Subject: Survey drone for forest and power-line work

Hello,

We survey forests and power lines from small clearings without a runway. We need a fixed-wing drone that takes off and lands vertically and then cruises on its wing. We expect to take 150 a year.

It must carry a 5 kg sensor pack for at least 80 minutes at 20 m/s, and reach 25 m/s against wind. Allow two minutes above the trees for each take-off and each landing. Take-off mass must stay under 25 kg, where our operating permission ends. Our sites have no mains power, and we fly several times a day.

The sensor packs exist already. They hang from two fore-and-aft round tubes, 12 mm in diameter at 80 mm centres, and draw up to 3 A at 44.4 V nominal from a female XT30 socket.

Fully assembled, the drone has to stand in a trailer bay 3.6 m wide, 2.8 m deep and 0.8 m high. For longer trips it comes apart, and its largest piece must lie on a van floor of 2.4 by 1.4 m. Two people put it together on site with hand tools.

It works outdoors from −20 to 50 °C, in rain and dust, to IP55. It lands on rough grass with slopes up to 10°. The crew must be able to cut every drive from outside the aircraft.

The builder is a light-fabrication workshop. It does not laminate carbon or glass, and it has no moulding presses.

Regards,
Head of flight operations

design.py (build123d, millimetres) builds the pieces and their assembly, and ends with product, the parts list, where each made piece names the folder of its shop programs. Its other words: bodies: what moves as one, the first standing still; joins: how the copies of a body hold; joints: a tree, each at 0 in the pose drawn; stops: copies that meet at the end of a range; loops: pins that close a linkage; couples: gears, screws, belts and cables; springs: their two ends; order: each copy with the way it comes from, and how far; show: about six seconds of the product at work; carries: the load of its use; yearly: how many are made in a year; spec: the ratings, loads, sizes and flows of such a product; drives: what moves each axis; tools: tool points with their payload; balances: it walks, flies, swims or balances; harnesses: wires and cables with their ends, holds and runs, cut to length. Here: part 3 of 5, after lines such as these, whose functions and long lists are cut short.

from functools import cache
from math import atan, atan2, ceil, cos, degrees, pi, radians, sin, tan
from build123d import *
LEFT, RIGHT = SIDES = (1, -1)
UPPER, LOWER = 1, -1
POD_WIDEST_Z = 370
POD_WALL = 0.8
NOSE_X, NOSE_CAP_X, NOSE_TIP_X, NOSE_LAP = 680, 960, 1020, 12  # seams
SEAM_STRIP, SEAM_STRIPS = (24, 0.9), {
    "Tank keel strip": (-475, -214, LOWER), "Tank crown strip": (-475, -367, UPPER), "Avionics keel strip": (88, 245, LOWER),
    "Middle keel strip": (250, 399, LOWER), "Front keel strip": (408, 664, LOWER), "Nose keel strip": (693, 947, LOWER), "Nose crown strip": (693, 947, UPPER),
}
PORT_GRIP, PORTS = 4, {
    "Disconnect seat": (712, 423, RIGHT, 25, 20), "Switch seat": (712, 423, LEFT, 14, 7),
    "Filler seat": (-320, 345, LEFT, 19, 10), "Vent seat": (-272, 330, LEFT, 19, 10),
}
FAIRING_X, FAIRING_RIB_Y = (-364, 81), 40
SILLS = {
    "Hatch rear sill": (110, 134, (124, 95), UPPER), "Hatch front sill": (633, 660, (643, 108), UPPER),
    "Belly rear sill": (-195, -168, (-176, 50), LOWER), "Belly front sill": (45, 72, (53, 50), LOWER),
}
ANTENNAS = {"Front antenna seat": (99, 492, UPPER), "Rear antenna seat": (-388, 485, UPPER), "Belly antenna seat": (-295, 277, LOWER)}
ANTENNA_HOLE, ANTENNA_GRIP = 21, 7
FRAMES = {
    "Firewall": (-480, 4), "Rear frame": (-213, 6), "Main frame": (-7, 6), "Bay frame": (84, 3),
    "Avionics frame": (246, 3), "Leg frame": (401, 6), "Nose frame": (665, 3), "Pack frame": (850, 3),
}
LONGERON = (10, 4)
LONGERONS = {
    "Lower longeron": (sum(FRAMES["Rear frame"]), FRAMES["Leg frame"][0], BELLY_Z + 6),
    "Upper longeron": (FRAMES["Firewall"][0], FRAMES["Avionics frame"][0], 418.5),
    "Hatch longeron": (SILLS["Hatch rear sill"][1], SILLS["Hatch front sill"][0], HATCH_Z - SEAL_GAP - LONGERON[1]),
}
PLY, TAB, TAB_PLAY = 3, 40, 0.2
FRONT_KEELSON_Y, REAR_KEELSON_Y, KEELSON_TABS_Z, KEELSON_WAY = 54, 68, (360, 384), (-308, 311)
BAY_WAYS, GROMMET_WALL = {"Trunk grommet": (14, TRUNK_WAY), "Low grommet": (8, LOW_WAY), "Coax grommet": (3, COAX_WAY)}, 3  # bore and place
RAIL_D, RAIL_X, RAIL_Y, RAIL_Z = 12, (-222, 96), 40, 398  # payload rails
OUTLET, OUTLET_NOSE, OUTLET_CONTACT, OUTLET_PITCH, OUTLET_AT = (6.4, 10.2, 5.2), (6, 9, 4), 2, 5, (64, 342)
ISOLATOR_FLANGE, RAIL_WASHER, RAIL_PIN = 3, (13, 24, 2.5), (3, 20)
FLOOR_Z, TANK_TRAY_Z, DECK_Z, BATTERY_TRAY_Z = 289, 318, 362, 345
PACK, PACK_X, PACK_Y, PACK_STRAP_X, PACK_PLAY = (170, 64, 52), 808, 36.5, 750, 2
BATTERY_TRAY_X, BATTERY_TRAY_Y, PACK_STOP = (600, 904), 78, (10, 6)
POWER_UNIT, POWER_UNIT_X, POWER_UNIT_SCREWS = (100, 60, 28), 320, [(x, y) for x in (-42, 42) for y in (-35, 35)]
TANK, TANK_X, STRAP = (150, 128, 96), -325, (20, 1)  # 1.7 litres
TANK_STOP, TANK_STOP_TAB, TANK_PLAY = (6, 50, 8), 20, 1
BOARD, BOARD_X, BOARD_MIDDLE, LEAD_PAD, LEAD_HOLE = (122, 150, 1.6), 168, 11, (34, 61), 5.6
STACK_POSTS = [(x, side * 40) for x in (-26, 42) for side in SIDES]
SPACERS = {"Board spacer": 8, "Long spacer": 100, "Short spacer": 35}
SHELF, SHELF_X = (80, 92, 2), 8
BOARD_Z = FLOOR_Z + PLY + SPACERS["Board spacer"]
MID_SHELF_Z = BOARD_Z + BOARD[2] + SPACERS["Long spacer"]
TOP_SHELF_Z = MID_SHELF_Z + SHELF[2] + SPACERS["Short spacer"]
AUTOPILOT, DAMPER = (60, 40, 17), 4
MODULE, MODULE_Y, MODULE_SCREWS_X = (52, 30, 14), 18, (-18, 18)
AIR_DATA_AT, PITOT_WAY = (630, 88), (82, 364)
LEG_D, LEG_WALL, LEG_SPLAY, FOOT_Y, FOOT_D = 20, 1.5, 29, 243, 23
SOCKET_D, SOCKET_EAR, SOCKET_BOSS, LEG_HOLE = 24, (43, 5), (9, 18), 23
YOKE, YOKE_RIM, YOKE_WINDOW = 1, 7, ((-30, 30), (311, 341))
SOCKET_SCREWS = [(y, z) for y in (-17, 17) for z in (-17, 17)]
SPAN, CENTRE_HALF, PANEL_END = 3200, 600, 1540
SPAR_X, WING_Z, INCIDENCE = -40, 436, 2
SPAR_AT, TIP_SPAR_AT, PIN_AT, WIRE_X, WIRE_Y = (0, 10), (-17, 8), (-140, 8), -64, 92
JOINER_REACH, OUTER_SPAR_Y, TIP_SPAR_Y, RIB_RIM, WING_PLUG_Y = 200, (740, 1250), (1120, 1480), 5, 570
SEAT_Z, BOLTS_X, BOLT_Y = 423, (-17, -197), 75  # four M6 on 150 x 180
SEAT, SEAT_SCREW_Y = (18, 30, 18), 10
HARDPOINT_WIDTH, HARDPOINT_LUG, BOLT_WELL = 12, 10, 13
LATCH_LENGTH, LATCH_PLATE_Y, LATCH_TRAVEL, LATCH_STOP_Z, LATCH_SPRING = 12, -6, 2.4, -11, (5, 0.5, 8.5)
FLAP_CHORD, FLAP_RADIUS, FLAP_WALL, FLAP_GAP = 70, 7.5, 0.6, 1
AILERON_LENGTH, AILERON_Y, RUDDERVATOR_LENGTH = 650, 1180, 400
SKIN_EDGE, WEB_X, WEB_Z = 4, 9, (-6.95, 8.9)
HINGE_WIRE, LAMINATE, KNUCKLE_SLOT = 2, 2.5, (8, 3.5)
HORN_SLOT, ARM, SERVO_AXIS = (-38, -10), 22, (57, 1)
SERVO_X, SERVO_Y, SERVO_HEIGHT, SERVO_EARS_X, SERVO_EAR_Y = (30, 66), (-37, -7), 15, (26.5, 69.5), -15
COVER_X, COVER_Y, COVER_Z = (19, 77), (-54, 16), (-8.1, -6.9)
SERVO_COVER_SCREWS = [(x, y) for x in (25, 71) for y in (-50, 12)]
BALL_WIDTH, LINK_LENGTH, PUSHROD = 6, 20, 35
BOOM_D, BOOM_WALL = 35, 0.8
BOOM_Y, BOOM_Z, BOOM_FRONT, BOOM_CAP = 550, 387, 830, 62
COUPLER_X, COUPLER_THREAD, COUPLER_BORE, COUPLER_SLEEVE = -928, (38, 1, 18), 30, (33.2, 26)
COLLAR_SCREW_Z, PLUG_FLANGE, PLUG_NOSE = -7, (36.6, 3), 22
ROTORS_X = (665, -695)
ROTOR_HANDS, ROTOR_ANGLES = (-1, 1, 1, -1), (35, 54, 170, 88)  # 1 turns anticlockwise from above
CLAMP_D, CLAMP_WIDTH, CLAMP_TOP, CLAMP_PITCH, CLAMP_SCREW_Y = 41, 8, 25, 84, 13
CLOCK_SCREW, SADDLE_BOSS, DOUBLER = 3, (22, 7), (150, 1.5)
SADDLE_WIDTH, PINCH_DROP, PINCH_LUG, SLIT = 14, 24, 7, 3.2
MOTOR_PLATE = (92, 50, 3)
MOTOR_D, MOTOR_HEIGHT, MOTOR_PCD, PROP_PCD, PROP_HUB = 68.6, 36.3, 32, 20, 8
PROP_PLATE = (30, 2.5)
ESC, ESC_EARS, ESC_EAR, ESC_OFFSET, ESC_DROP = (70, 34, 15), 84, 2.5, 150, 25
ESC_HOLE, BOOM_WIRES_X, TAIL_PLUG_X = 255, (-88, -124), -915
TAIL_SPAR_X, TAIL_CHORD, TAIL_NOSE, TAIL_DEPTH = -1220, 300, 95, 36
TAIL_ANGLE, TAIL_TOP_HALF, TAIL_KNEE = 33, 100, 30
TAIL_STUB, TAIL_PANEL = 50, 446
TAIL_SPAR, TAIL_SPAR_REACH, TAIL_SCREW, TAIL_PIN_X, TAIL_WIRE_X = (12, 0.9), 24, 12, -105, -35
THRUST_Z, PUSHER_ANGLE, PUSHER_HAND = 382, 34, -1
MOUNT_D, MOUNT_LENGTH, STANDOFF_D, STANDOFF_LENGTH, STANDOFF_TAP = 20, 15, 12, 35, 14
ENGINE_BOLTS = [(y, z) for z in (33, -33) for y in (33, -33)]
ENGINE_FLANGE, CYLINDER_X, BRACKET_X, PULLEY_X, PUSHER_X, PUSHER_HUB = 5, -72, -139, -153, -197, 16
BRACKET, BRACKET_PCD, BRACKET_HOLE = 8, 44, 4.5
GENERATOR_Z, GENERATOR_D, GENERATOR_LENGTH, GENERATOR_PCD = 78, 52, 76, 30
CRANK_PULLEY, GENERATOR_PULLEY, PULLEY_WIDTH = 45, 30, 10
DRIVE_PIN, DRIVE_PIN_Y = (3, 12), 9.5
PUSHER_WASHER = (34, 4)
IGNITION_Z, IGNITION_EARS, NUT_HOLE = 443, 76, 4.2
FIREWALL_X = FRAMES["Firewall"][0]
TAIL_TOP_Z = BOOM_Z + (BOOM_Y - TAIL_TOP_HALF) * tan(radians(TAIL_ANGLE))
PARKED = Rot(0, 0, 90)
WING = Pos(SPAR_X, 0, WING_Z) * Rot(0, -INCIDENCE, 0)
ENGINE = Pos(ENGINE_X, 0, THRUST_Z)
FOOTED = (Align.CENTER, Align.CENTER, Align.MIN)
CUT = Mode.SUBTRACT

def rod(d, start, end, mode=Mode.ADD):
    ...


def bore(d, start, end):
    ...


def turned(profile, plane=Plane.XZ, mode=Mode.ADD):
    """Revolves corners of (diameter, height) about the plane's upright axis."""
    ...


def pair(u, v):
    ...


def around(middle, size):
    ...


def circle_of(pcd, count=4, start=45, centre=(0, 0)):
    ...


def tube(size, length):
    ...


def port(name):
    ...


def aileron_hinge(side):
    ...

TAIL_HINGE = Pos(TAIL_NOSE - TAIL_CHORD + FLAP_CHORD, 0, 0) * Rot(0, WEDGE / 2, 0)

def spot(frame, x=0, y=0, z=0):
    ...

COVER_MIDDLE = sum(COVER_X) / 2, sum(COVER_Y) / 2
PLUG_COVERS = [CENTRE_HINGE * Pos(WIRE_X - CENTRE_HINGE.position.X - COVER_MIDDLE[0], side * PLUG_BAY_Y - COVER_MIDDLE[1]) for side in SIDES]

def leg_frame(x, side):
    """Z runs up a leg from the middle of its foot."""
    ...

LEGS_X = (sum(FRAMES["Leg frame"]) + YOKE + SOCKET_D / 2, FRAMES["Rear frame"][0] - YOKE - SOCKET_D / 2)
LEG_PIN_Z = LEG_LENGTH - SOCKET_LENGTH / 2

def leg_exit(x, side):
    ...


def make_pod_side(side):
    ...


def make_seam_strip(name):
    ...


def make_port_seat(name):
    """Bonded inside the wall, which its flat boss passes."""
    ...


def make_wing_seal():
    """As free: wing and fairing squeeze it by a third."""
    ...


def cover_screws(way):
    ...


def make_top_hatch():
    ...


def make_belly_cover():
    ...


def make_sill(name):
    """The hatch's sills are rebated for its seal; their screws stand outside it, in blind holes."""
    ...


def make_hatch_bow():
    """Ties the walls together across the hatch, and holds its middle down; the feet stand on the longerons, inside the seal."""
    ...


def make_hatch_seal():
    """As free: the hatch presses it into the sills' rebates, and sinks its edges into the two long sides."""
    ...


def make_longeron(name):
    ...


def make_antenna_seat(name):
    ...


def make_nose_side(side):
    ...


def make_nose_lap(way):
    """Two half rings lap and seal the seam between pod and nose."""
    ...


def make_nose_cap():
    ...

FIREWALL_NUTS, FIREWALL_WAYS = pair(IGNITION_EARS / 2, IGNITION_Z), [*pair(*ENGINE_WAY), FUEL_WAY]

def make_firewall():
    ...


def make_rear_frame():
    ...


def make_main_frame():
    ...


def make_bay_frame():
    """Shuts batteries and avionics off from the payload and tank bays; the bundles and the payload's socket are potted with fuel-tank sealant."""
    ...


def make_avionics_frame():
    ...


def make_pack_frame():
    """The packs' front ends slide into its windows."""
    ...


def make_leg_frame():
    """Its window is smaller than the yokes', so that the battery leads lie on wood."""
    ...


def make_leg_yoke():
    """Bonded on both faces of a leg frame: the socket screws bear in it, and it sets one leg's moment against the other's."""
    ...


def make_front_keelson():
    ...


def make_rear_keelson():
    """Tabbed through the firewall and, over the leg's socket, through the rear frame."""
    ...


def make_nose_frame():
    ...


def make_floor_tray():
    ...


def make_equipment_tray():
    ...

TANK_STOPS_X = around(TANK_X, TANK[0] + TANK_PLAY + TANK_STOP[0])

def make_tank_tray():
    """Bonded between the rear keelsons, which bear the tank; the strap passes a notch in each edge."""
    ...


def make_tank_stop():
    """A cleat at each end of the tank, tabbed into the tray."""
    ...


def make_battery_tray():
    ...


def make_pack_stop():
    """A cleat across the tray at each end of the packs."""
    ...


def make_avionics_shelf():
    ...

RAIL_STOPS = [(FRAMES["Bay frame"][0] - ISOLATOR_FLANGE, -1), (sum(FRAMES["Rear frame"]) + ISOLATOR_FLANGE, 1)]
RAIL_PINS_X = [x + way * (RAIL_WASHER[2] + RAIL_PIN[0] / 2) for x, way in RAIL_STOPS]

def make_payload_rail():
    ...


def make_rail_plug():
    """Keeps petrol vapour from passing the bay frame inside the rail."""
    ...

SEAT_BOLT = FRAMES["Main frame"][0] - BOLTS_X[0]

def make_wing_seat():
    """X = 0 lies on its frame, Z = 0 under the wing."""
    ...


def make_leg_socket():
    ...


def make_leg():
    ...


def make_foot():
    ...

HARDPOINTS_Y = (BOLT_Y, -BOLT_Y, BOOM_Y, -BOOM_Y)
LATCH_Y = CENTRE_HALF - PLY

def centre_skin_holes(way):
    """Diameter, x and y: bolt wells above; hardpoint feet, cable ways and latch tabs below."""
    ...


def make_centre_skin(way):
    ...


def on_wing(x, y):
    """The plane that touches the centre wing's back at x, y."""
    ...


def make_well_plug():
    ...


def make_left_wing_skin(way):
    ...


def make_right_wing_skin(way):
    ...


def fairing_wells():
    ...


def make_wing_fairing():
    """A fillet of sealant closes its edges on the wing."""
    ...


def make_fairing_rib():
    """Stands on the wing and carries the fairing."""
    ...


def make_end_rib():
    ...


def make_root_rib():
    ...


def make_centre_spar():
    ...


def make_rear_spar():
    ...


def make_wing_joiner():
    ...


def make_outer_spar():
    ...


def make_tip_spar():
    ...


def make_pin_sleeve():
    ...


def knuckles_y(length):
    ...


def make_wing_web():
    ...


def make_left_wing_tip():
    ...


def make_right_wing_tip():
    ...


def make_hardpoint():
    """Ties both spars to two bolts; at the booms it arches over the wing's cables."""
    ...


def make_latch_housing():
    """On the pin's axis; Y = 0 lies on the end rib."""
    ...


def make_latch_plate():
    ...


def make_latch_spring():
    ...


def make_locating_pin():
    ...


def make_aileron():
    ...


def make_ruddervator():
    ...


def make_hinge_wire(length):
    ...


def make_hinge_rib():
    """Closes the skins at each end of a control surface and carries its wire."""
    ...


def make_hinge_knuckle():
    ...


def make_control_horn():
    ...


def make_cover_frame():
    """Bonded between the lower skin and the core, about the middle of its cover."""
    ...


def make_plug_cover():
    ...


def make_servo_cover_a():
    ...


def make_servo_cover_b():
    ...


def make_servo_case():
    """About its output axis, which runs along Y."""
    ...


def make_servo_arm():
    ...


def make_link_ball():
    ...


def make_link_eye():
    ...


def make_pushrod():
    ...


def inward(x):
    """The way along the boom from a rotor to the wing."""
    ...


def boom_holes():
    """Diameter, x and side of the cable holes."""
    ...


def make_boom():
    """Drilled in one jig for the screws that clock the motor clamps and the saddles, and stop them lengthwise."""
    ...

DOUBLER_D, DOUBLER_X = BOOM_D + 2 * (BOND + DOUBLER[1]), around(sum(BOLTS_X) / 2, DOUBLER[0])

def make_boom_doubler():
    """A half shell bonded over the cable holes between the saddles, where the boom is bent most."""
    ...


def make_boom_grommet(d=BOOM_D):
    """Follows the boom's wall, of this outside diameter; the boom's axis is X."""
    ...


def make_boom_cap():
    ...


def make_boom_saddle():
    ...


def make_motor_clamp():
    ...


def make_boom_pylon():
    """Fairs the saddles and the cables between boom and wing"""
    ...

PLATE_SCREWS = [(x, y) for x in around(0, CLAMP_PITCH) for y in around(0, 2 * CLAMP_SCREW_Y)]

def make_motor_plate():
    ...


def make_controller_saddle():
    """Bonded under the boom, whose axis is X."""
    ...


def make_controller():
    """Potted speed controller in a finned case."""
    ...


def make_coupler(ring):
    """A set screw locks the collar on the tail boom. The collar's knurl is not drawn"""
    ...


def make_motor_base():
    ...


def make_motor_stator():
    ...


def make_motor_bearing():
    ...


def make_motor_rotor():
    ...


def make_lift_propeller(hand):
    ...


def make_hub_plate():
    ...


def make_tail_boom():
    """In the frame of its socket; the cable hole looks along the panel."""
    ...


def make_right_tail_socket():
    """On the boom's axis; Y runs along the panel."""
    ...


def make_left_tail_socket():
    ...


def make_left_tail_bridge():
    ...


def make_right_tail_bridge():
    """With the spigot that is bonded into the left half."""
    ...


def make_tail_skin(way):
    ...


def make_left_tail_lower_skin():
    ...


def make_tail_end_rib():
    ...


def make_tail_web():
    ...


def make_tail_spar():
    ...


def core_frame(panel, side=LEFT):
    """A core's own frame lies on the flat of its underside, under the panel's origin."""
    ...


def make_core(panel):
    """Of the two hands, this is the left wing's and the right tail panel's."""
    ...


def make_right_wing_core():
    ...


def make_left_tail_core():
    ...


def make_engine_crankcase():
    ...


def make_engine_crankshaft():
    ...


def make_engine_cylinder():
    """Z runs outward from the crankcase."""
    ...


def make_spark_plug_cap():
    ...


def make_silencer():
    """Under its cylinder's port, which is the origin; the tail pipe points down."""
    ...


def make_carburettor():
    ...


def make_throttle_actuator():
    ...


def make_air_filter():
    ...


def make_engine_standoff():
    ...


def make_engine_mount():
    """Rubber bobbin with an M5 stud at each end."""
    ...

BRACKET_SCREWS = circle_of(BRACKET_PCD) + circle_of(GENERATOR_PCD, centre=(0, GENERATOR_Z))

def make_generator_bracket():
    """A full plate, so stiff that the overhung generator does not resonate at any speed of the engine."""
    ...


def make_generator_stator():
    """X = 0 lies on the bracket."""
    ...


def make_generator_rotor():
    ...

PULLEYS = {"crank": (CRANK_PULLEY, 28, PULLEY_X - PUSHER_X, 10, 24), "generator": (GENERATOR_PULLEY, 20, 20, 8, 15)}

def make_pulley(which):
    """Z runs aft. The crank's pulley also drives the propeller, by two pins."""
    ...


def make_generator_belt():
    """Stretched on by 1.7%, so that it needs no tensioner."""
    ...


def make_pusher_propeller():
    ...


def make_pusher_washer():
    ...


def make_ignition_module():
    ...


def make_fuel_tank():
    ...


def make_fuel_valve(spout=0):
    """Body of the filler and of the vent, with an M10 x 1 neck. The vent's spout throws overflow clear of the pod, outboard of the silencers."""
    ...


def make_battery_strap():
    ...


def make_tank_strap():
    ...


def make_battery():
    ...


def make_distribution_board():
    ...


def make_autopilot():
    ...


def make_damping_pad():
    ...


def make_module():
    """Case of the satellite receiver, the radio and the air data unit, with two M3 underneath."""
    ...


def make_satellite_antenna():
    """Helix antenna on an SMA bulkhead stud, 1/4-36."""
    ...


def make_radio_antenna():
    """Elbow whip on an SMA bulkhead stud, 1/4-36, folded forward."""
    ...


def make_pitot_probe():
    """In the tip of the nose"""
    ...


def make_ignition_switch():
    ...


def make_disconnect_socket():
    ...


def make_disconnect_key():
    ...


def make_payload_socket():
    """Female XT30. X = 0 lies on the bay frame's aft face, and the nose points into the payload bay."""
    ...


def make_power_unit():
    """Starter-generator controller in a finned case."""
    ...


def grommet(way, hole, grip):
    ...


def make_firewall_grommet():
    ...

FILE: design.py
def make_bay_grommet(name):
    way, _ = BAY_WAYS[name]
    return grommet(way, way + 2 * GROMMET_WALL, FRAMES["Bay frame"][1])


def make_leg_boot():
    return grommet(LEG_D - 1, LEG_HOLE, POD_WALL)


def make_rail_isolator():
    with BuildPart() as part:
        turned([(RAIL_D - 0.4, -ISOLATOR_FLANGE), (23, -ISOLATOR_FLANGE), (23, 0), (18.5, 0), (18.5, 7), (RAIL_D - 0.4, 7)])
    return part.part


# ---------------------------------------------------------------- Fasteners

CAP_HEADS = {3: (5.5, 2.5), 4: (7, 3), 5: (8.5, 4), 6: (10, 5)}  # ISO 4762: head and key
BUTTON_HEADS = {3: (5.7, 1.65, 2), 4: (7.6, 2.2, 2.5)}  # ISO 7380: head, height and key
LOCK_NUTS = {3: (5.5, 2.4, 4), 4: (7, 3.2, 5), 5: (8, 4.7, 6.2), 8: (13, 6.8, 9.2)}  # ISO 10511: flats, hexagon and height
PLAIN_NUTS = {3: (5.5, 2.4), 10: (16, 5), 6.35: (9.5, 2.5), 7: (9.5, 2.5), 20: (24, 3)}  # ISO 4032, ISO 4035, SMA and switch nuts: flats and height


def hexagon(flats, low, high, mode=Mode.ADD):
    with BuildSketch(Plane.XY.offset(low)) as outline:
        RegularPolygon(flats / 2, 6, major_radius=False)
    extrude(outline.sketch, high - low, mode=mode)


def make_cap_screw(d, length):
    head, key = CAP_HEADS[d]
    with BuildPart() as part:
        turned([(0, -length), (d, -length), (d, 0), (head, 0), (head, d), (0, d)])
        hexagon(key, 0.45 * d, d, CUT)
    return part.part


def make_button_screw(d, length):
    head, height, key = BUTTON_HEADS[d]
    with BuildPart() as part:
        turned([(0, -length), (d, -length), (d, 0), (head, 0), (head, 0.15 * height), (0.9 * head, 0.4 * height), (0.5 * head, height), (0, height)])
        hexagon(key, 0.3 * height, height, CUT)
    return part.part


def make_tapping_screw(d, length):
    with BuildPart() as part:
        turned([(0, -length), (0.2 * d, -length), (d, 0.8 * d - length), (d, 0), (1.9 * d, 0), (1.9 * d, 0.48 * d), (1.25 * d, 0.83 * d), (0, 0.83 * d)])
        with BuildSketch(Plane.XY.offset(0.83 * d)):
            for angle in (0, 90):
                Rectangle(d, 0.25 * d, rotation=angle)
        extrude(amount=-0.4 * d, mode=CUT)
    return part.part


def make_set_screw(d, length):
    with BuildPart() as part:
        turned([(0, -length), (d - 1, -length), (d, 0.5 - length), (d, 0), (0, 0)])
        hexagon(d / 2, -2.3, 0, CUT)
    return part.part


def make_lock_nut(d):
    flats, body, height = LOCK_NUTS[d]
    with BuildPart() as part:
        hexagon(flats, 0, body)
        rod(0.92 * flats, (0, 0, body), (0, 0, height))
        bore(d, (0, 0, 0), (0, 0, height))
    return part.part


def make_nut(d):
    flats, height = PLAIN_NUTS[d]
    with BuildPart() as part:
        hexagon(flats, 0, height)
        edge, corners = 0.05 * flats, flats / cos(radians(30)) + 0.02
        turned([(d, 0), (flats - 0.02, 0), (corners, edge), (corners, height - edge), (flats - 0.02, height), (d, height)], mode=Mode.INTERSECT)
    return part.part


def make_firewall_nut():
    """Broaching nut; its knurled shank is drawn as it sits in the hole"""
    with BuildPart() as part:
        turned([(3, -1.5), (NUT_HOLE + 0.1, -1.5), (NUT_HOLE + 0.1, 0), (5.6, 0), (5.6, 1.5), (3, 1.5)])
    return part.part


def make_insert(d, length):
    with BuildPart() as part:
        turned([(d, -length), (d + 1, -length), (d + 1, 0), (d, 0)])
    return part.part


def make_rail_washer():
    hole, d, thickness = RAIL_WASHER
    return tube((d, (d - hole) / 2), thickness)


def make_dowel(d, length):
    with BuildPart() as part:
        Cylinder(d / 2, length, align=FOOTED)
        chamfer(part.edges().filter_by(GeomType.CIRCLE), 0.1 * d)
    return part.part


def make_spacer(name):
    with BuildPart() as part:
        hexagon(5.5, 0, SPACERS[name])
        rod(3, (0, 0, 0), (0, 0, -7))
        bore(3, (0, 0, SPACERS[name]), (0, 0, SPACERS[name] - 7))
    return part.part


STANDARD = {
    "Wing bolt": "ISO4762 M6x20", "Engine bolt": "ISO4762 M5x16", "Leg bolt": "ISO4762 M4x40", "Tail screw": "ISO4762 M3x20",
    "Hub screw": "ISO4762 M3x16", **dict.fromkeys(("Pinch screw", "Link screw"), "ISO4762 M3x14"),
    **dict.fromkeys(("Seat screw", "Socket screw", "Bracket screw"), "ISO7380 M4x14"), "Motor screw": "ISO7380 M4x8",
    "Clamp clocking screw": "ISO7380 M3x12", "Saddle clocking screw": "ISO7380 M3x6",
    **dict.fromkeys(("Power unit screw", "Shelf screw", "Module screw", "Plate screw"), "ISO7380 M3x8"),
    **dict.fromkeys(("Cover screw", "Controller screw", "Ignition screw"), "ISO7380 M3x8"),
    **dict.fromkeys(("Servo screw", "Servo cover screw"), "TAPPING 2.2x6.5"),
    "Pulley set screw": "ISO4026 M4x6", "Collar set screw": "ISO4026 M3x3",
    "Pushrod jam nut": "ISO4032 M3", "Valve nut": "ISO4035 M10x1",
    **dict.fromkeys(("Spacer nut", "Link nut"), "ISO10511 M3"),
    "Mount nut": "ISO10511 M5", "Pusher nut": "ISO10511 M8",
    **dict.fromkeys(("Sill insert", "Saddle insert", "Tail insert"), "INSERT M3x4"),
    "Latch stop pin": "ISO2338 2x12", "Tail pin": "ISO2338 4x16", "Drive pin": "ISO2338 {}x{}".format(*DRIVE_PIN),
    "Rail pin": "ISO2338 {}x{}".format(*RAIL_PIN),
}
# Screws that go into metal without a lock nut carry a nylon patch, which does not craze ASA as a liquid would
PATCHED = [name for name, size in STANDARD.items() if size.split()[0] in ("ISO4762", "ISO7380", "ISO4026") and name != "Link screw"]


def make_standard(name):
    kind, size = STANDARD[name].split()
    make = {"ISO4762": make_cap_screw, "ISO7380": make_button_screw, "TAPPING": make_tapping_screw, "ISO4026": make_set_screw,
            "ISO10511": make_lock_nut, "ISO4032": make_nut, "ISO4035": make_nut, "INSERT": make_insert, "ISO2338": make_dowel}[kind]
    d, *length = map(float, size.lstrip("M").split("x"))
    return make(d) if name.endswith("nut") else make(d, *length)


# ---------------------------------------------------------------- Places

FORWARD, AFT, UP, DOWN = (1, 0, 0), (-1, 0, 0), (0, 0, 1), (0, 0, -1)
HOME = Location()


def toward(point, way):
    """Z along way: a screw's head, a nut's top or a tube's length."""
    return Plane(point, z_dir=way).location


def athwart(x):
    return Plane.YZ.offset(x).location


def upright(y, thickness=0):
    """A flat piece that stands fore and aft, centred on y."""
    return Pos(0, y + thickness / 2) * Plane.XZ.location


def on_each(frames, *offsets):
    return [frame * offset for frame in frames for offset in offsets]


LEGS = [leg_frame(x, side) for x in LEGS_X for side in SIDES]
SOCKETS = [leg * Pos(0, 0, LEG_PIN_Z) * Rot(0, 0, 0 if leg.position.X > 0 else 180) for leg in LEGS]
SEATS = [Pos(x, side * BOLT_Y, SEAT_Z) * Rot(0, 0, turn) * Pos(-SEAT_BOLT, 0) for x, turn in zip(BOLTS_X, (180, 0)) for side in SIDES]
SOCKET_BACK = SOCKET_D / 2 + FRAMES["Leg frame"][1] + 2 * YOKE
COVER_SEATS = cover_screws(UPPER) + cover_screws(LOWER)
POSTS = [Pos(BOARD_X + x, y) for x, y in STACK_POSTS]
PACKS = [Pos(PACK_X, side * PACK_Y, BATTERY_TRAY_Z + PLY) for side in SIDES]
MODULES = [Pos(BOARD_X + SHELF_X, side * MODULE_Y, TOP_SHELF_Z + SHELF[2]) for side in SIDES] + [Pos(*AIR_DATA_AT, BATTERY_TRAY_Z + PLY)]
CHARGER = Pos(POWER_UNIT_X, 0, DECK_Z + PLY + SPACERS["Board spacer"])
CHARGER_POSTS = [Pos(POWER_UNIT_X + x, y) for x, y in POWER_UNIT_SCREWS]
RAILS = [Pos(0, side * RAIL_Y, RAIL_Z) for side in SIDES]
PILOT = Pos(BOARD_X + SHELF_X, 0, MID_SHELF_Z + SHELF[2] + DAMPER)
SWITCH, DISCONNECT = port("Switch seat"), port("Disconnect seat")
MASTS = [Pos(x, 0, z) * Rot(0 if way == UPPER else 180, 0, 0) for x, z, way in ANTENNAS.values()]
BOOMS = [Pos(0, side * BOOM_Y, BOOM_Z) for side in SIDES]
STATIONS = [(x, side) for x in ROTORS_X for side in SIDES]
PLATES = [Pos(x, side * BOOM_Y, BOOM_Z + CLAMP_TOP) for x, side in STATIONS]
MOTORS = [plate * Pos(0, 0, MOTOR_PLATE[2]) * Rot(0, 0, degrees(atan2(-side, inward(x)))) for plate, (x, side) in zip(PLATES, STATIONS)]
ROTORS = [plate * Pos(0, 0, MOTOR_PLATE[2]) * Rot(0, 0, angle) for plate, angle in zip(PLATES, ROTOR_ANGLES)]
CLAMPS = [Pos(x + step, side * BOOM_Y, BOOM_Z) * Rot(0, 0, 90 + 90 * side) * athwart(0) for x, side in STATIONS for step in around(0, CLAMP_PITCH)]
SADDLES = [Pos(x, side * BOOM_Y, BOOM_Z) * Rot(0, 0, 90 + 90 * side) * athwart(0) for side in SIDES for x in BOLTS_X]
ESC_SADDLES = [Pos(x + inward(x) * ESC_OFFSET, side * BOOM_Y, BOOM_Z) for x, side in STATIONS]
ON_FIREWALL = Plane((FIREWALL_X, 0, 0), x_dir=(0, -1, 0), z_dir=AFT).location
CONTROLLERS = on_each(ESC_SADDLES, Pos(0, 0, -ESC_DROP) * Rot(180, 0, 0))
IGNITION = ON_FIREWALL * Pos(0, IGNITION_Z)
FUEL_VALVES = [port("Filler seat"), port("Vent seat")]
COUPLERS = on_each(BOOMS, athwart(COUPLER_X))
LATCHES = [WING * Pos(PIN_AT[0], side * LATCH_Y, PIN_AT[1]) * Rot(0, 0, 90 - 90 * side) for side in SIDES]
TAIL_ROOTS = [Pos(TAIL_SPAR_X, side * BOOM_Y, BOOM_Z) * Rot(-side * TAIL_ANGLE, 0, 0) for side in SIDES]
TAILS = [root * Pos(0, -side * (TAIL_STUB + TAIL_PANEL / 2)) for root, side in zip(TAIL_ROOTS, SIDES)]
TAIL_CROSSINGS = on_each(TAILS, *[Pos(0, y) for y in around(0, TAIL_PANEL + 2 * TAIL_SCREW)])
SURFACES = ("left aileron", "right aileron", "left ruddervator", "right ruddervator")
HINGES = [WING * aileron_hinge(side) for side in SIDES] + on_each(TAILS, TAIL_HINGE)
SERVO_HANDS = (1, -1, -1, 1)  # every servo lies on the root side of its horn
FLAP_LENGTHS = (AILERON_LENGTH, AILERON_LENGTH, RUDDERVATOR_LENGTH, RUDDERVATOR_LENGTH)
SERVOS = [hinge * Pos(SERVO_AXIS[0], 0, SERVO_AXIS[1]) for hinge in HINGES]
COVERS = [*zip(HINGES, SERVO_HANDS), *[(WING * cover, 1) for cover in PLUG_COVERS]]
LINK_RISE = degrees(atan2(SERVO_AXIS[1], SERVO_AXIS[0]))
LINK_CENTRES = Vector(SERVO_AXIS).length
LINKS = [hinge * Pos(0, hand * (LAMINATE + BALL_WIDTH) / 2, -ARM) * Rot(0, -LINK_RISE, 0) * Rot(-90 * hand, 0, 0) for hinge, hand in zip(HINGES, SERVO_HANDS)]
BALLS = on_each(LINKS, HOME, Pos(LINK_CENTRES, 0) * Rot(0, 0, 180))
CRANK = ENGINE * Rot(PUSHER_ANGLE, 0, 0)
GENERATOR = ENGINE * Pos(BRACKET_X, 0, GENERATOR_Z)
AFTWARD = Plane((0, 0, 0), x_dir=UP, z_dir=AFT).location
SHEAVES = [CRANK * Pos(PULLEY_X, 0) * AFTWARD, ENGINE * Pos(PULLEY_X, 0, GENERATOR_Z) * AFTWARD]
CYLINDERS = [ENGINE * Plane((CYLINDER_X, side * 34, 0), x_dir=(-side, 0, 0), z_dir=(0, side, 0)).location for side in SIDES]

PLACES = {
    **{name: [HOME] for name in ("Pod left side", "Pod right side", "Top hatch", "Belly cover", "Wing fairing", *SILLS, *ANTENNAS, *PORTS, *SEAM_STRIPS)},
    **{f"Nose {name}": [HOME] for name in ("left side", "right side", "upper lap", "lower lap", "cap")},
    **{name: [athwart(x)] for name, (x, _) in FRAMES.items()},
    **{name: [Pos(0, 0, z), Pos(0, 0, z + LONGERON[1]) * Rot(180, 0, 0)] for name, (_, _, z) in LONGERONS.items()},
    **{name: [toward((FRAMES["Bay frame"][0], y, z), FORWARD) for y, z in pair(*way)] for name, (_, way) in BAY_WAYS.items()},
    **{name: [HOME] for name in ("Hatch seal", "Hatch bow", "Wing seal")},
    "Front keelson": [upright(side * FRONT_KEELSON_Y, PLY) for side in SIDES],
    "Rear keelson": [upright(side * REAR_KEELSON_Y, PLY) for side in SIDES],
    "Equipment tray": [Pos(0, 0, DECK_Z)],
    "Floor tray": [Pos(0, 0, FLOOR_Z)],
    "Tank tray": [Pos(0, 0, TANK_TRAY_Z)],
    "Tank stop": [Pos(0, 0, TANK_TRAY_Z) * athwart(x - TANK_STOP[0] / 2) for x in TANK_STOPS_X],
    "Battery tray": [Pos(0, 0, BATTERY_TRAY_Z)],
    "Pack stop": [Pos(x, 0, BATTERY_TRAY_Z + PLY) for x in around(PACK_X, PACK[0] + PACK_STOP[0] + 1)],
    "Payload socket": [Pos(FRAMES["Bay frame"][0], *OUTLET_AT)],
    "Payload rail": RAILS,
    "Rail washer": on_each(RAILS, *[toward((x, 0, 0), (way, 0, 0)) for x, way in RAIL_STOPS]),
    "Rail pin": on_each(RAILS, *[toward((x, RAIL_PIN[1] / 2, 0), (0, RIGHT, 0)) for x in RAIL_PINS_X]),
    "Rail plug": on_each(RAILS, toward((RAIL_X[1], 0, 0), FORWARD)),
    "Rail isolator": [toward((x, side * RAIL_Y, RAIL_Z), way) for x, way in ((FRAMES["Bay frame"][0], FORWARD), (sum(FRAMES["Rear frame"]), AFT)) for side in SIDES],
    "Wing seat": SEATS,
    "Seat screw": [seat * toward((-FRAMES[frame][1], y, -SEAT[2] / 2), AFT) for seat, frame in zip(SEATS, 2 * ["Main frame"] + 2 * ["Rear frame"])
                   for y in around(0, 2 * SEAT_SCREW_Y)],
    "Leg": LEGS,
    "Foot": LEGS,
    "Leg socket": SOCKETS,
    "Socket screw": on_each(SOCKETS, *[toward((-SOCKET_BACK, y, z), AFT) for y, z in SOCKET_SCREWS]),

    "Leg bolt": on_each(SOCKETS, toward((-SOCKET_BACK, 0, 0), AFT)),
    "Leg yoke": [athwart(x) for frame in ("Leg frame", "Rear frame") for x in (FRAMES[frame][0] - YOKE, sum(FRAMES[frame]))],
    "Leg boot": [leg_exit(x, side) * Pos(0, 0, -POD_WALL - 0.4) for x in LEGS_X for side in SIDES],
    "Cover screw": on_each(COVER_SEATS[:6], Pos(0, 0, 0.22)) + on_each(COVER_SEATS[6:], Pos(0, 0, 0.18)),  # formed covers stand so far off their sills
    "Sill insert": on_each(COVER_SEATS, Pos(0, 0, -1.5)),
    "Pitot probe": [toward((NOSE_TIP_X, 0, POD_WIDEST_Z), FORWARD)],
    **{f"Disconnect {name}": [DISCONNECT] for name in ("socket", "key")},
    "Disconnect nut": [DISCONNECT * toward((0, 0, -PORT_GRIP), DOWN)],
    "Ignition switch": [SWITCH],
    "Switch nut": [SWITCH],
    "Satellite antenna": MASTS[:2],
    "Radio antenna": MASTS[2:],
    "Antenna nut": on_each(MASTS, toward((0, 0, -ANTENNA_GRIP), DOWN)),

    "Battery": PACKS,
    "Battery strap": on_each(PACKS, Pos(PACK_STRAP_X - PACK_X, 0)),
    "Power unit": [CHARGER],
    "Power unit screw": [CHARGER * Pos(x, y, ESC_EAR) for x, y in POWER_UNIT_SCREWS],
    "Distribution board": [Pos(BOARD_X, 0, BOARD_Z)],
    "Board spacer": on_each(POSTS, Pos(0, 0, FLOOR_Z + PLY)) + on_each(CHARGER_POSTS, Pos(0, 0, DECK_Z + PLY)),
    "Long spacer": on_each(POSTS, Pos(0, 0, BOARD_Z + BOARD[2])),
    "Short spacer": on_each(POSTS, Pos(0, 0, MID_SHELF_Z + SHELF[2])),
    "Spacer nut": on_each(POSTS, toward((0, 0, FLOOR_Z), DOWN)) + on_each(CHARGER_POSTS, toward((0, 0, DECK_Z), DOWN)),
    "Shelf screw": on_each(POSTS, Pos(0, 0, TOP_SHELF_Z + SHELF[2])),
    "Avionics shelf": [Pos(BOARD_X, 0, z) for z in (MID_SHELF_Z, TOP_SHELF_Z)],
    "Damping pad": [PILOT * Pos(0, 0, -DAMPER)],
    "Autopilot": [PILOT],
    "Satellite receiver": MODULES[:1],
    "Radio": MODULES[1:2],
    "Air data unit": MODULES[2:],
    "Module screw": [module * toward((x, 0, -plate), DOWN) for module, plate in zip(MODULES, (SHELF[2], SHELF[2], PLY)) for x in MODULE_SCREWS_X],

    **{f"{panel} {name}": [WING] for panel in ("Centre", "Left wing", "Right wing") for name in ("upper skin", "lower skin")},
    "Left wing tip": [WING],
    "Right wing tip": [WING],
    "Fairing rib": [upright(side * FAIRING_RIB_Y, PLY) for side in SIDES],
    "Centre core": [WING * core_frame("centre")],
    "Left wing core": [WING * core_frame("wing")],
    "Right wing core": [WING * core_frame("wing", RIGHT)],
    "End rib": [WING * upright(side * (CENTRE_HALF - PLY / 2), PLY) for side in SIDES],
    "Root rib": [WING * upright(side * (CENTRE_HALF + PLY / 2), PLY) for side in SIDES],
    "Wing web": on_each(HINGES[:2], athwart(WEB_X)),
    "Centre spar": [WING * toward((SPAR_AT[0], -CENTRE_HALF, SPAR_AT[1]), (0, 1, 0))],
    "Rear spar": [WING * toward((PIN_AT[0], LATCH_LENGTH + 1 - LATCH_Y, PIN_AT[1]), (0, 1, 0))],
    "Wing joiner": [WING * toward((SPAR_AT[0], side * (CENTRE_HALF - JOINER_REACH), SPAR_AT[1]), (0, side, 0)) for side in SIDES],
    "Outer spar": [WING * toward((SPAR_AT[0], side * OUTER_SPAR_Y[0], SPAR_AT[1]), (0, side, 0)) for side in SIDES],
    "Tip spar": [WING * toward((TIP_SPAR_AT[0], side * TIP_SPAR_Y[0], TIP_SPAR_AT[1]), (0, side, 0)) for side in SIDES],
    "Pin sleeve": [WING * toward((PIN_AT[0], side * CENTRE_HALF, PIN_AT[1]), (0, side, 0)) for side in SIDES],
    "Locating pin": [WING * toward((PIN_AT[0], side * CENTRE_HALF, PIN_AT[1]), (0, -side, 0)) for side in SIDES],
    "Hardpoint": [Pos(SPAR_X, 0, SEAT_Z) * upright(y) for y in HARDPOINTS_Y],
    "Wing bolt": [Pos(x, y, SEAT_Z + HARDPOINT_LUG) for y in HARDPOINTS_Y for x in BOLTS_X],
    "Well plug": [*[on_wing(x, y) for _, x, y in centre_skin_holes(UPPER) if abs(y) == BOOM_Y or x > 0], *fairing_wells()],
    "Latch housing": LATCHES,
    "Latch plate": on_each(LATCHES, upright(LATCH_PLATE_Y, 2)),
    "Latch spring": on_each(LATCHES, Pos(0, LATCH_PLATE_Y, 9)),
    "Latch stop pin": on_each(LATCHES, toward((0, 0, LATCH_STOP_Z), (0, -1, 0))),

    "Aileron": HINGES[:2],
    "Ruddervator": HINGES[2:],
    "Aileron hinge wire": on_each(HINGES[:2], upright(0)),
    "Ruddervator hinge wire": on_each(HINGES[2:], upright(0)),
    "Hinge rib": [hinge * upright(y, LAMINATE) for hinge, length in zip(HINGES, FLAP_LENGTHS) for y in around(0, length + 2 * FLAP_GAP + LAMINATE)],
    "Hinge knuckle": [hinge * upright(y, LAMINATE) for hinge, length in zip(HINGES, FLAP_LENGTHS) for y in knuckles_y(length)],
    "Control horn": on_each(HINGES, upright(0, LAMINATE)),
    "Cover frame": [cover * Pos(0, hand * COVER_MIDDLE[1]) for cover, hand in COVERS],
    "Plug cover": on_each([WING], *PLUG_COVERS),
    "Servo cover A": [HINGES[0], HINGES[3]],
    "Servo cover B": [HINGES[1], HINGES[2]],
    "Servo cover screw": [cover * toward((x, hand * y, COVER_Z[0]), DOWN) for cover, hand in COVERS for x, y in SERVO_COVER_SCREWS],
    "Servo case": [servo * Rot(90 - 90 * hand, 0, 0) for servo, hand in zip(SERVOS, SERVO_HANDS)],
    "Servo arm": [servo * Rot(0, 0, 90 - 90 * hand) for servo, hand in zip(SERVOS, SERVO_HANDS)],
    "Servo screw": [hinge * toward((x, hand * (SERVO_EAR_Y + 2), SERVO_AXIS[1]), (0, hand, 0)) for hinge, hand in zip(HINGES, SERVO_HANDS) for x in SERVO_EARS_X],
    "Link ball": BALLS,
    "Link eye": BALLS,
    "Link screw": on_each(BALLS, Pos(0, 0, BALL_WIDTH / 2)),
    "Link nut": on_each(BALLS, toward((0, 0, -BALL_WIDTH / 2 - LAMINATE), DOWN)),
    "Pushrod": on_each(LINKS, toward(((LINK_CENTRES + PUSHROD) / 2, 0, 0), FORWARD)),
    "Pushrod jam nut": on_each(BALLS, toward((LINK_LENGTH, 0, 0), FORWARD)),

    "Boom": BOOMS,
    "Boom cap": on_each(BOOMS, Pos(BOOM_FRONT, 0)),
    "Boom doubler": BOOMS,
    "Boom grommet": on_each(BOOMS, *[Pos(x, 0) * Rot(180, 0, 0) for _, x, way in boom_holes() if way == LOWER]),
    "Doubler grommet": on_each(BOOMS, *[Pos(x, 0) for x in BOOM_WIRES_X]),
    "Boom pylon": BOOMS,
    "Boom saddle": SADDLES,
    "Motor clamp": CLAMPS,
    "Pinch screw": on_each(CLAMPS + SADDLES, toward((-PINCH_LUG, -PINCH_DROP, 0), AFT)),
    "Saddle clocking screw": on_each(SADDLES, toward((-SADDLE_BOSS[0], 0, 0), AFT)),
    "Clamp clocking screw": on_each(PLATES, *[Pos(x, 0, MOTOR_PLATE[2]) for x in around(0, CLAMP_PITCH)]),
    "Motor plate": PLATES,
    "Plate screw": on_each(PLATES, *[Pos(x, y, MOTOR_PLATE[2]) for x, y in PLATE_SCREWS]),
    "Motor screw": on_each(PLATES, *[toward((x, y, 0), DOWN) for x, y in circle_of(MOTOR_PCD)]),
    "Lift motor base": MOTORS,
    "Lift motor stator": MOTORS,
    "Lift motor bearing": on_each(MOTORS, Pos(0, 0, 2), Pos(0, 0, 23)),
    "Lift motor rotor": ROTORS,
    "Lift propeller CW": [rotor * Pos(0, 0, MOTOR_HEIGHT) for rotor, hand in zip(ROTORS, ROTOR_HANDS) if hand < 0],
    "Lift propeller CCW": [rotor * Pos(0, 0, MOTOR_HEIGHT) for rotor, hand in zip(ROTORS, ROTOR_HANDS) if hand > 0],
    "Hub plate": on_each(ROTORS, Pos(0, 0, MOTOR_HEIGHT + PROP_HUB)),
    "Hub screw": on_each(ROTORS, *[Pos(x, 0, MOTOR_HEIGHT + PROP_HUB + PROP_PLATE[1]) for x in around(0, PROP_PCD)]),
    "Controller saddle": on_each(ESC_SADDLES, *[Pos(x, 0) for x in around(0, ESC_EARS)]),
    "Saddle insert": on_each(CONTROLLERS[:4], *[Pos(x, 0) for x in around(0, ESC_EARS)]),
    "Speed controller": CONTROLLERS,
    "Controller screw": on_each(CONTROLLERS, *[Pos(x, 0, ESC_EAR) for x in around(0, ESC_EARS)]),
    "Coupler socket": COUPLERS,
    "Coupler plug": COUPLERS,
    "Coupler collar": COUPLERS,
    "Collar set screw": on_each(COUPLERS, toward((0, -BOOM_D / 2 - 3, COLLAR_SCREW_Z), (0, -1, 0))),

    "Tail boom": [root * Rot(90 + 90 * side, 0, 0) for root, side in zip(TAIL_ROOTS, SIDES)],
    "Left tail socket": TAIL_ROOTS[:1],
    "Right tail socket": TAIL_ROOTS[1:],
    **{f"{hand} tail bridge": [Pos(TAIL_SPAR_X, 0, TAIL_TOP_Z)] for hand in ("Left", "Right")},
    "Tail upper skin": TAILS,
    "Left tail lower skin": TAILS[:1],
    "Right tail lower skin": TAILS[1:],
    "Left tail core": [TAILS[0] * core_frame("tail")],
    "Right tail core": [TAILS[1] * core_frame("tail")],
    "Tail end rib": on_each(TAILS, *[upright(y, PLY) for y in around(0, TAIL_PANEL - PLY)]),
    "Tail web": on_each(HINGES[2:], athwart(WEB_X)),
    "Tail spar": on_each(TAILS, upright(TAIL_PANEL / 2 + TAIL_SPAR_REACH)),
    "Tail pin": on_each(TAILS, *[Pos(TAIL_PIN_X, 0) * upright(y, 16) for y in around(0, TAIL_PANEL)]),
    "Tail screw": on_each(TAIL_CROSSINGS, toward((0, 0, -8), DOWN)),
    "Tail insert": on_each(TAIL_CROSSINGS, Pos(0, 0, 12)),

    **{name: [ENGINE] for name in ("Engine crankcase", "Carburettor", "Throttle actuator", "Air filter")},
    "Engine crankshaft": [CRANK],
    "Engine cylinder": CYLINDERS,
    "Spark plug cap": on_each(CYLINDERS, Pos(0, 0, 78)),
    "Silencer": [ENGINE * Pos(CYLINDER_X, side * 56, -33) for side in SIDES],
    "Engine mount": [ENGINE * toward((STANDOFF_LENGTH, y, z), FORWARD) for y, z in ENGINE_BOLTS],
    "Mount nut": [toward((sum(FRAMES["Firewall"]), y, THRUST_Z + z), FORWARD) for y, z in ENGINE_BOLTS],
    "Engine standoff": [ENGINE * toward((0, y, z), FORWARD) for y, z in ENGINE_BOLTS],
    "Engine bolt": [ENGINE * toward((-ENGINE_FLANGE, y, z), AFT) for y, z in ENGINE_BOLTS],
    "Generator bracket": [ENGINE * athwart(BRACKET_X - BRACKET)],
    "Bracket screw": [ENGINE * toward((BRACKET_X - BRACKET, y, z), AFT) for y, z in BRACKET_SCREWS],
    "Generator stator": [GENERATOR],
    "Generator rotor": [GENERATOR],
    "Crank pulley": SHEAVES[:1],
    "Generator pulley": SHEAVES[1:],
    "Pulley set screw": [sheave * toward((hole / 2 + 5.5, 0, z), FORWARD) for sheave, (*_, hole, z) in zip(SHEAVES, PULLEYS.values())],
    "Drive pin": [CRANK * toward((PUSHER_X + DRIVE_PIN[1] / 2, side * DRIVE_PIN_Y, 0), AFT) for side in SIDES],
    "Generator belt": [ENGINE * Pos(PULLEY_X - PULLEY_WIDTH / 2, 0)],
    "Pusher propeller": [CRANK * Pos(PUSHER_X - PUSHER_HUB, 0) * Rot(0, 90, 0)],
    "Pusher washer": [CRANK * Pos(PUSHER_X - PUSHER_HUB, 0) * AFTWARD],
    "Pusher nut": [CRANK * Pos(PUSHER_X - PUSHER_HUB - PUSHER_WASHER[1], 0) * AFTWARD],
    "Ignition module": [IGNITION],
    "Ignition screw": [IGNITION * Pos(x, 0, ESC_EAR) for x in around(0, IGNITION_EARS)],
    "Fuel tank": [Pos(TANK_X, 0, TANK_TRAY_Z + PLY)],
    "Tank strap": [Pos(TANK_X, 0, TANK_TRAY_Z + PLY)],
    "Firewall grommet": [toward((FIREWALL_X, *way), FORWARD) for way in FIREWALL_WAYS],
    "Firewall nut": [toward((sum(FRAMES["Firewall"]), y, z), FORWARD) for y, z in FIREWALL_NUTS],
    "Fuel filler": FUEL_VALVES[:1],
    "Fuel vent": FUEL_VALVES[1:],
    "Valve nut": on_each(FUEL_VALVES, toward((0, 0, -PORT_GRIP), DOWN)),
}


def copies(name, piece):
    return [PARKED * place * piece for place in PLACES[name]]


def parked(vector):
    """A point or a way of the aircraft as it stands."""
    return tuple(round(value, 5) + 0 for value in spot(PARKED, *vector))


if __name__ == "__main__":
    assembly = Compound(children=[
        *copies("Pod left side", make_pod_side(LEFT)),  # Pod left side
        *copies("Pod right side", make_pod_side(RIGHT)),  # Pod right side
        *copies("Top hatch", make_top_hatch()),  # Top hatch
        *copies("Belly cover", make_belly_cover()),  # Belly cover
        *copies("Wing fairing", make_wing_fairing()),  # Wing fairing
        *copies("Hatch rear sill", make_sill("Hatch rear sill")),  # Hatch rear sill
        *copies("Hatch front sill", make_sill("Hatch front sill")),  # Hatch front sill
        *copies("Belly rear sill", make_sill("Belly rear sill")),  # Belly rear sill
        *copies("Belly front sill", make_sill("Belly front sill")),  # Belly front sill
        *copies("Front antenna seat", make_antenna_seat("Front antenna seat")),  # Front antenna seat
        *copies("Rear antenna seat", make_antenna_seat("Rear antenna seat")),  # Rear antenna seat
        *copies("Belly antenna seat", make_antenna_seat("Belly antenna seat")),  # Belly antenna seat
        *copies("Nose left side", make_nose_side(LEFT)),  # Nose left side
        *copies("Nose right side", make_nose_side(RIGHT)),  # Nose right side
        *copies("Nose cap", make_nose_cap()),  # Nose cap
        *copies("Nose upper lap", make_nose_lap(UPPER)),  # Nose upper lap
        *copies("Nose lower lap", make_nose_lap(LOWER)),  # Nose lower lap
        *copies("Hatch bow", make_hatch_bow()),  # Hatch bow
        *copies("Wing seal", make_wing_seal()),  # Wing seal
        *copies("Tank keel strip", make_seam_strip("Tank keel strip")),  # Tank keel strip
        *copies("Tank crown strip", make_seam_strip("Tank crown strip")),  # Tank crown strip
        *copies("Avionics keel strip", make_seam_strip("Avionics keel strip")),  # Avionics keel strip
        *copies("Middle keel strip", make_seam_strip("Middle keel strip")),  # Middle keel strip
        *copies("Front keel strip", make_seam_strip("Front keel strip")),  # Front keel strip
        *copies("Nose keel strip", make_seam_strip("Nose keel strip")),  # Nose keel strip
        *copies("Nose crown strip", make_seam_strip("Nose crown strip")),  # Nose crown strip
        *copies("Disconnect seat", make_port_seat("Disconnect seat")),  # Disconnect seat
        *copies("Switch seat", make_port_seat("Switch seat")),  # Switch seat
        *copies("Filler seat", make_port_seat("Filler seat")),  # Filler seat
        *copies("Vent seat", make_port_seat("Vent seat")),  # Vent seat
        *copies("Firewall", make_firewall()),  # Firewall
        *copies("Rear frame", make_rear_frame()),  # Rear frame
        *copies("Main frame", make_main_frame()),  # Main frame
        *copies("Bay frame", make_bay_frame()),  # Bay frame
        *copies("Avionics frame", make_avionics_frame()),  # Avionics frame
        *copies("Front keelson", make_front_keelson()),  # Front keelson
        *copies("Rear keelson", make_rear_keelson()),  # Rear keelson
        *copies("Equipment tray", make_equipment_tray()),  # Equipment tray
        *copies("Pack stop", make_pack_stop()),  # Pack stop
        *copies("Pack frame", make_pack_frame()),  # Pack frame
        *copies("Leg frame", make_leg_frame()),  # Leg frame
        *copies("Nose frame", make_nose_frame()),  # Nose frame
        *copies("Lower longeron", make_longeron("Lower longeron")),  # Lower longeron
        *copies("Upper longeron", make_longeron("Upper longeron")),  # Upper longeron
        *copies("Hatch longeron", make_longeron("Hatch longeron")),  # Hatch longeron
        *copies("Trunk grommet", make_bay_grommet("Trunk grommet")),  # Trunk grommet
        *copies("Low grommet", make_bay_grommet("Low grommet")),  # Low grommet
        *copies("Coax grommet", make_bay_grommet("Coax grommet")),  # Coax grommet
        *copies("Hatch seal", make_hatch_seal()),  # Hatch seal
        *copies("Floor tray", make_floor_tray()),  # Floor tray
        *copies("Tank tray", make_tank_tray()),  # Tank tray
        *copies("Tank stop", make_tank_stop()),  # Tank stop
        *copies("Battery tray", make_battery_tray()),  # Battery tray
        *copies("Payload socket", make_payload_socket()),  # Payload socket
        *copies("Payload rail", make_payload_rail()),  # Payload rail
        *copies("Rail washer", make_rail_washer()),  # Rail washer
        *copies("Rail plug", make_rail_plug()),  # Rail plug
        *copies("Rail pin", make_standard("Rail pin")),  # Rail pin
        *copies("Rail isolator", make_rail_isolator()),  # Rail isolator
        *copies("Wing seat", make_wing_seat()),  # Wing seat
        *copies("Seat screw", make_standard("Seat screw")),  # Seat screw
        *copies("Leg", make_leg()),  # Leg
        *copies("Foot", make_foot()),  # Foot
        *copies("Leg socket", make_leg_socket()),  # Leg socket
        *copies("Leg yoke", make_leg_yoke()),  # Leg yoke
        *copies("Leg boot", make_leg_boot()),  # Leg boot
        *copies("Socket screw", make_standard("Socket screw")),  # Socket screw
        *copies("Leg bolt", make_standard("Leg bolt")),  # Leg bolt
        *copies("Cover screw", make_standard("Cover screw")),  # Cover screw
        *copies("Sill insert", make_standard("Sill insert")),  # Sill insert
        *copies("Pitot probe", make_pitot_probe()),  # Pitot probe
        *copies("Disconnect socket", make_disconnect_socket()),  # Disconnect socket
        *copies("Disconnect key", make_disconnect_key()),  # Disconnect key
        *copies("Disconnect nut", make_nut(20)),  # Disconnect nut
        *copies("Ignition switch", make_ignition_switch()),  # Ignition switch
        *copies("Switch nut", make_nut(7)),  # Switch nut
        *copies("Satellite antenna", make_satellite_antenna()),  # Satellite antenna
        *copies("Radio antenna", make_radio_antenna()),  # Radio antenna
        *copies("Antenna nut", make_nut(6.35)),  # Antenna nut
        *copies("Battery", make_battery()),  # Battery
        *copies("Battery strap", make_battery_strap()),  # Battery strap
        *copies("Power unit", make_power_unit()),  # Power unit
        *copies("Power unit screw", make_standard("Power unit screw")),  # Power unit screw
        *copies("Distribution board", make_distribution_board()),  # Distribution board
        *copies("Board spacer", make_spacer("Board spacer")),  # Board spacer
        *copies("Long spacer", make_spacer("Long spacer")),  # Long spacer
        *copies("Short spacer", make_spacer("Short spacer")),  # Short spacer
        *copies("Spacer nut", make_standard("Spacer nut")),  # Spacer nut
        *copies("Shelf screw", make_standard("Shelf screw")),  # Shelf screw
        *copies("Avionics shelf", make_avionics_shelf()),  # Avionics shelf
        *copies("Damping pad", make_damping_pad()),  # Damping pad
        *copies("Autopilot", make_autopilot()),  # Autopilot
        *copies("Satellite receiver", make_module()),  # Satellite receiver
        *copies("Radio", make_module()),  # Radio
        *copies("Air data unit", make_module()),  # Air data unit
        *copies("Module screw", make_standard("Module screw")),  # Module screw
        *copies("Centre upper skin", make_centre_skin(UPPER)),  # Centre upper skin
        *copies("Centre lower skin", make_centre_skin(LOWER)),  # Centre lower skin
        *copies("Left wing upper skin", make_left_wing_skin(UPPER)),  # Left wing upper skin
        *copies("Left wing lower skin", make_left_wing_skin(LOWER)),  # Left wing lower skin
        *copies("Right wing upper skin", make_right_wing_skin(UPPER)),  # Right wing upper skin
        *copies("Right wing lower skin", make_right_wing_skin(LOWER)),  # Right wing lower skin
        *copies("Left wing tip", make_left_wing_tip()),  # Left wing tip
        *copies("Right wing tip", make_right_wing_tip()),  # Right wing tip
        *copies("Fairing rib", make_fairing_rib()),  # Fairing rib
        *copies("Centre core", make_core("centre")),  # Centre core
        *copies("Left wing core", make_core("wing")),  # Left wing core
        *copies("Right wing core", make_right_wing_core()),  # Right wing core
        *copies("End rib", make_end_rib()),  # End rib
        *copies("Root rib", make_root_rib()),  # Root rib
        *copies("Wing web", make_wing_web()),  # Wing web
        *copies("Centre spar", make_centre_spar()),  # Centre spar
        *copies("Rear spar", make_rear_spar()),  # Rear spar
        *copies("Wing joiner", make_wing_joiner()),  # Wing joiner
        *copies("Outer spar", make_outer_spar()),  # Outer spar
        *copies("Tip spar", make_tip_spar()),  # Tip spar
        *copies("Pin sleeve", make_pin_sleeve()),  # Pin sleeve
        *copies("Locating pin", make_locating_pin()),  # Locating pin
        *copies("Hardpoint", make_hardpoint()),  # Hardpoint
        *copies("Wing bolt", make_standard("Wing bolt")),  # Wing bolt
        *copies("Well plug", make_well_plug()),  # Well plug
        *copies("Latch housing", make_latch_housing()),  # Latch housing
        *copies("Latch plate", make_latch_plate()),  # Latch plate
        *copies("Latch spring", make_latch_spring()),  # Latch spring
        *copies("Latch stop pin", make_standard("Latch stop pin")),  # Latch stop pin
        *copies("Aileron", make_aileron()),  # Aileron
        *copies("Ruddervator", make_ruddervator()),  # Ruddervator
        *copies("Aileron hinge wire", make_hinge_wire(AILERON_LENGTH)),  # Aileron hinge wire
        *copies("Ruddervator hinge wire", make_hinge_wire(RUDDERVATOR_LENGTH)),  # Ruddervator hinge wire
        *copies("Hinge rib", make_hinge_rib()),  # Hinge rib
        *copies("Hinge knuckle", make_hinge_knuckle()),  # Hinge knuckle
        *copies("Control horn", make_control_horn()),  # Control horn
        *copies("Cover frame", make_cover_frame()),  # Cover frame
        *copies("Plug cover", make_plug_cover()),  # Plug cover
        *copies("Servo cover A", make_servo_cover_a()),  # Servo cover A
        *copies("Servo cover B", make_servo_cover_b()),  # Servo cover B
        *copies("Servo cover screw", make_standard("Servo cover screw")),  # Servo cover screw
        *copies("Servo case", make_servo_case()),  # Servo case
        *copies("Servo arm", make_servo_arm()),  # Servo arm
        *copies("Servo screw", make_standard("Servo screw")),  # Servo screw
        *copies("Link ball", make_link_ball()),  # Link ball
        *copies("Link eye", make_link_eye()),  # Link eye
        *copies("Link screw", make_standard("Link screw")),  # Link screw
        *copies("Link nut", make_standard("Link nut")),  # Link nut
        *copies("Pushrod", make_pushrod()),  # Pushrod
        *copies("Pushrod jam nut", make_standard("Pushrod jam nut")),  # Pushrod jam nut
        *copies("Boom", make_boom()),  # Boom
        *copies("Boom cap", make_boom_cap()),  # Boom cap
        *copies("Boom grommet", make_boom_grommet()),  # Boom grommet
        *copies("Boom doubler", make_boom_doubler()),  # Boom doubler
        *copies("Doubler grommet", make_boom_grommet(DOUBLER_D)),  # Doubler grommet
        *copies("Saddle clocking screw", make_standard("Saddle clocking screw")),  # Saddle clocking screw
        *copies("Clamp clocking screw", make_standard("Clamp clocking screw")),  # Clamp clocking screw
        *copies("Boom pylon", make_boom_pylon()),  # Boom pylon
        *copies("Boom saddle", make_boom_saddle()),  # Boom saddle
        *copies("Motor clamp", make_motor_clamp()),  # Motor clamp
        *copies("Pinch screw", make_standard("Pinch screw")),  # Pinch screw
        *copies("Motor plate", make_motor_plate()),  # Motor plate
        *copies("Plate screw", make_standard("Plate screw")),  # Plate screw
        *copies("Motor screw", make_standard("Motor screw")),  # Motor screw
        *copies("Lift motor base", make_motor_base()),  # Lift motor base
        *copies("Lift motor stator", make_motor_stator()),  # Lift motor stator
        *copies("Lift motor bearing", make_motor_bearing()),  # Lift motor bearing
        *copies("Lift motor rotor", make_motor_rotor()),  # Lift motor rotor
        *copies("Lift propeller CW", make_lift_propeller(-1)),  # Lift propeller CW
        *copies("Lift propeller CCW", make_lift_propeller(1)),  # Lift propeller CCW
        *copies("Hub plate", make_hub_plate()),  # Hub plate
        *copies("Hub screw", make_standard("Hub screw")),  # Hub screw
        *copies("Controller saddle", make_controller_saddle()),  # Controller saddle
        *copies("Saddle insert", make_standard("Saddle insert")),  # Saddle insert
        *copies("Speed controller", make_controller()),  # Speed controller
        *copies("Controller screw", make_standard("Controller screw")),  # Controller screw
        *copies("Coupler socket", make_coupler("socket")),  # Coupler socket
        *copies("Coupler plug", make_coupler("plug")),  # Coupler plug
        *copies("Coupler collar", make_coupler("collar")),  # Coupler collar
        *copies("Collar set screw", make_standard("Collar set screw")),  # Collar set screw
        *copies("Tail boom", make_tail_boom()),  # Tail boom
        *copies("Left tail socket", make_left_tail_socket()),  # Left tail socket
        *copies("Right tail socket", make_right_tail_socket()),  # Right tail socket
        *copies("Left tail bridge", make_left_tail_bridge()),  # Left tail bridge
        *copies("Right tail bridge", make_right_tail_bridge()),  # Right tail bridge
        *copies("Tail upper skin", make_tail_skin(UPPER)),  # Tail upper skin
        *copies("Left tail lower skin", make_left_tail_lower_skin()),  # Left tail lower skin
        *copies("Right tail lower skin", make_tail_skin(LOWER)),  # Right tail lower skin
        *copies("Left tail core", make_left_tail_core()),  # Left tail core
        *copies("Right tail core", make_core("tail")),  # Right tail core
        *copies("Tail end rib", make_tail_end_rib()),  # Tail end rib
        *copies("Tail web", make_tail_web()),  # Tail web
        *copies("Tail spar", make_tail_spar()),  # Tail spar
        *copies("Tail pin", make_standard("Tail pin")),  # Tail pin
        *copies("Tail screw", make_standard("Tail screw")),  # Tail screw
        *copies("Tail insert", make_standard("Tail insert")),  # Tail insert
        *copies("Engine crankcase", make_engine_crankcase()),  # Engine crankcase
        *copies("Carburettor", make_carburettor()),  # Carburettor
        *copies("Throttle actuator", make_throttle_actuator()),  # Throttle actuator
        *copies("Air filter", make_air_filter()),  # Air filter
        *copies("Engine crankshaft", make_engine_crankshaft()),  # Engine crankshaft
        *copies("Engine cylinder", make_engine_cylinder()),  # Engine cylinder
        *copies("Spark plug cap", make_spark_plug_cap()),  # Spark plug cap
        *copies("Silencer", make_silencer()),  # Silencer
        *copies("Engine mount", make_engine_mount()),  # Engine mount
        *copies("Mount nut", make_standard("Mount nut")),  # Mount nut
        *copies("Engine standoff", make_engine_standoff()),  # Engine standoff
        *copies("Engine bolt", make_standard("Engine bolt")),  # Engine bolt
        *copies("Generator bracket", make_generator_bracket()),  # Generator bracket
        *copies("Bracket screw", make_standard("Bracket screw")),  # Bracket screw
        *copies("Generator stator", make_generator_stator()),  # Generator stator
        *copies("Generator rotor", make_generator_rotor()),  # Generator rotor
        *copies("Crank pulley", make_pulley("crank")),  # Crank pulley
        *copies("Generator pulley", make_pulley("generator")),  # Generator pulley
        *copies("Pulley set screw", make_standard("Pulley set screw")),  # Pulley set screw
        *copies("Drive pin", make_standard("Drive pin")),  # Drive pin
        *copies("Generator belt", make_generator_belt()),  # Generator belt
        *copies("Pusher propeller", make_pusher_propeller()),  # Pusher propeller
        *copies("Pusher washer", make_pusher_washer()),  # Pusher washer
        *copies("Pusher nut", make_standard("Pusher nut")),  # Pusher nut
        *copies("Ignition module", make_ignition_module()),  # Ignition module
        *copies("Ignition screw", make_standard("Ignition screw")),  # Ignition screw
        *copies("Fuel tank", make_fuel_tank()),  # Fuel tank
        *copies("Tank strap", make_tank_strap()),  # Tank strap

        *copies("Firewall grommet", make_firewall_grommet()),  # Firewall grommet
        *copies("Firewall nut", make_firewall_nut()),  # Firewall nut
        *copies("Fuel filler", make_fuel_valve()),  # Fuel filler
        *copies("Fuel vent", make_fuel_valve(spout=24)),  # Fuel vent
        *copies("Valve nut", make_standard("Valve nut")),  # Valve nut
    ])


# ---------------------------------------------------------------- Pieces


def every(*names):
    return [f"{name}-{k + 1}" for name in names for k in range(len(PLACES[name]))]


def share(k, count, *names):
    """The copies that belong to the k-th of count like assemblies."""
    return [copy for name in names for size in [len(PLACES[name]) // count] for copy in every(name)[k * size:(k + 1) * size]]


def made(material, finish, *names, **more):
    return {name: {"folder": name.lower().replace(" ", "_"), "material": material, "finish": finish, **more} for name in names}


def bought(name, finish, material, grams, *threads):
    return {"bought": name, "finish": finish, "material": material, "grams": grams, **({"threads": threads} if threads else {})}
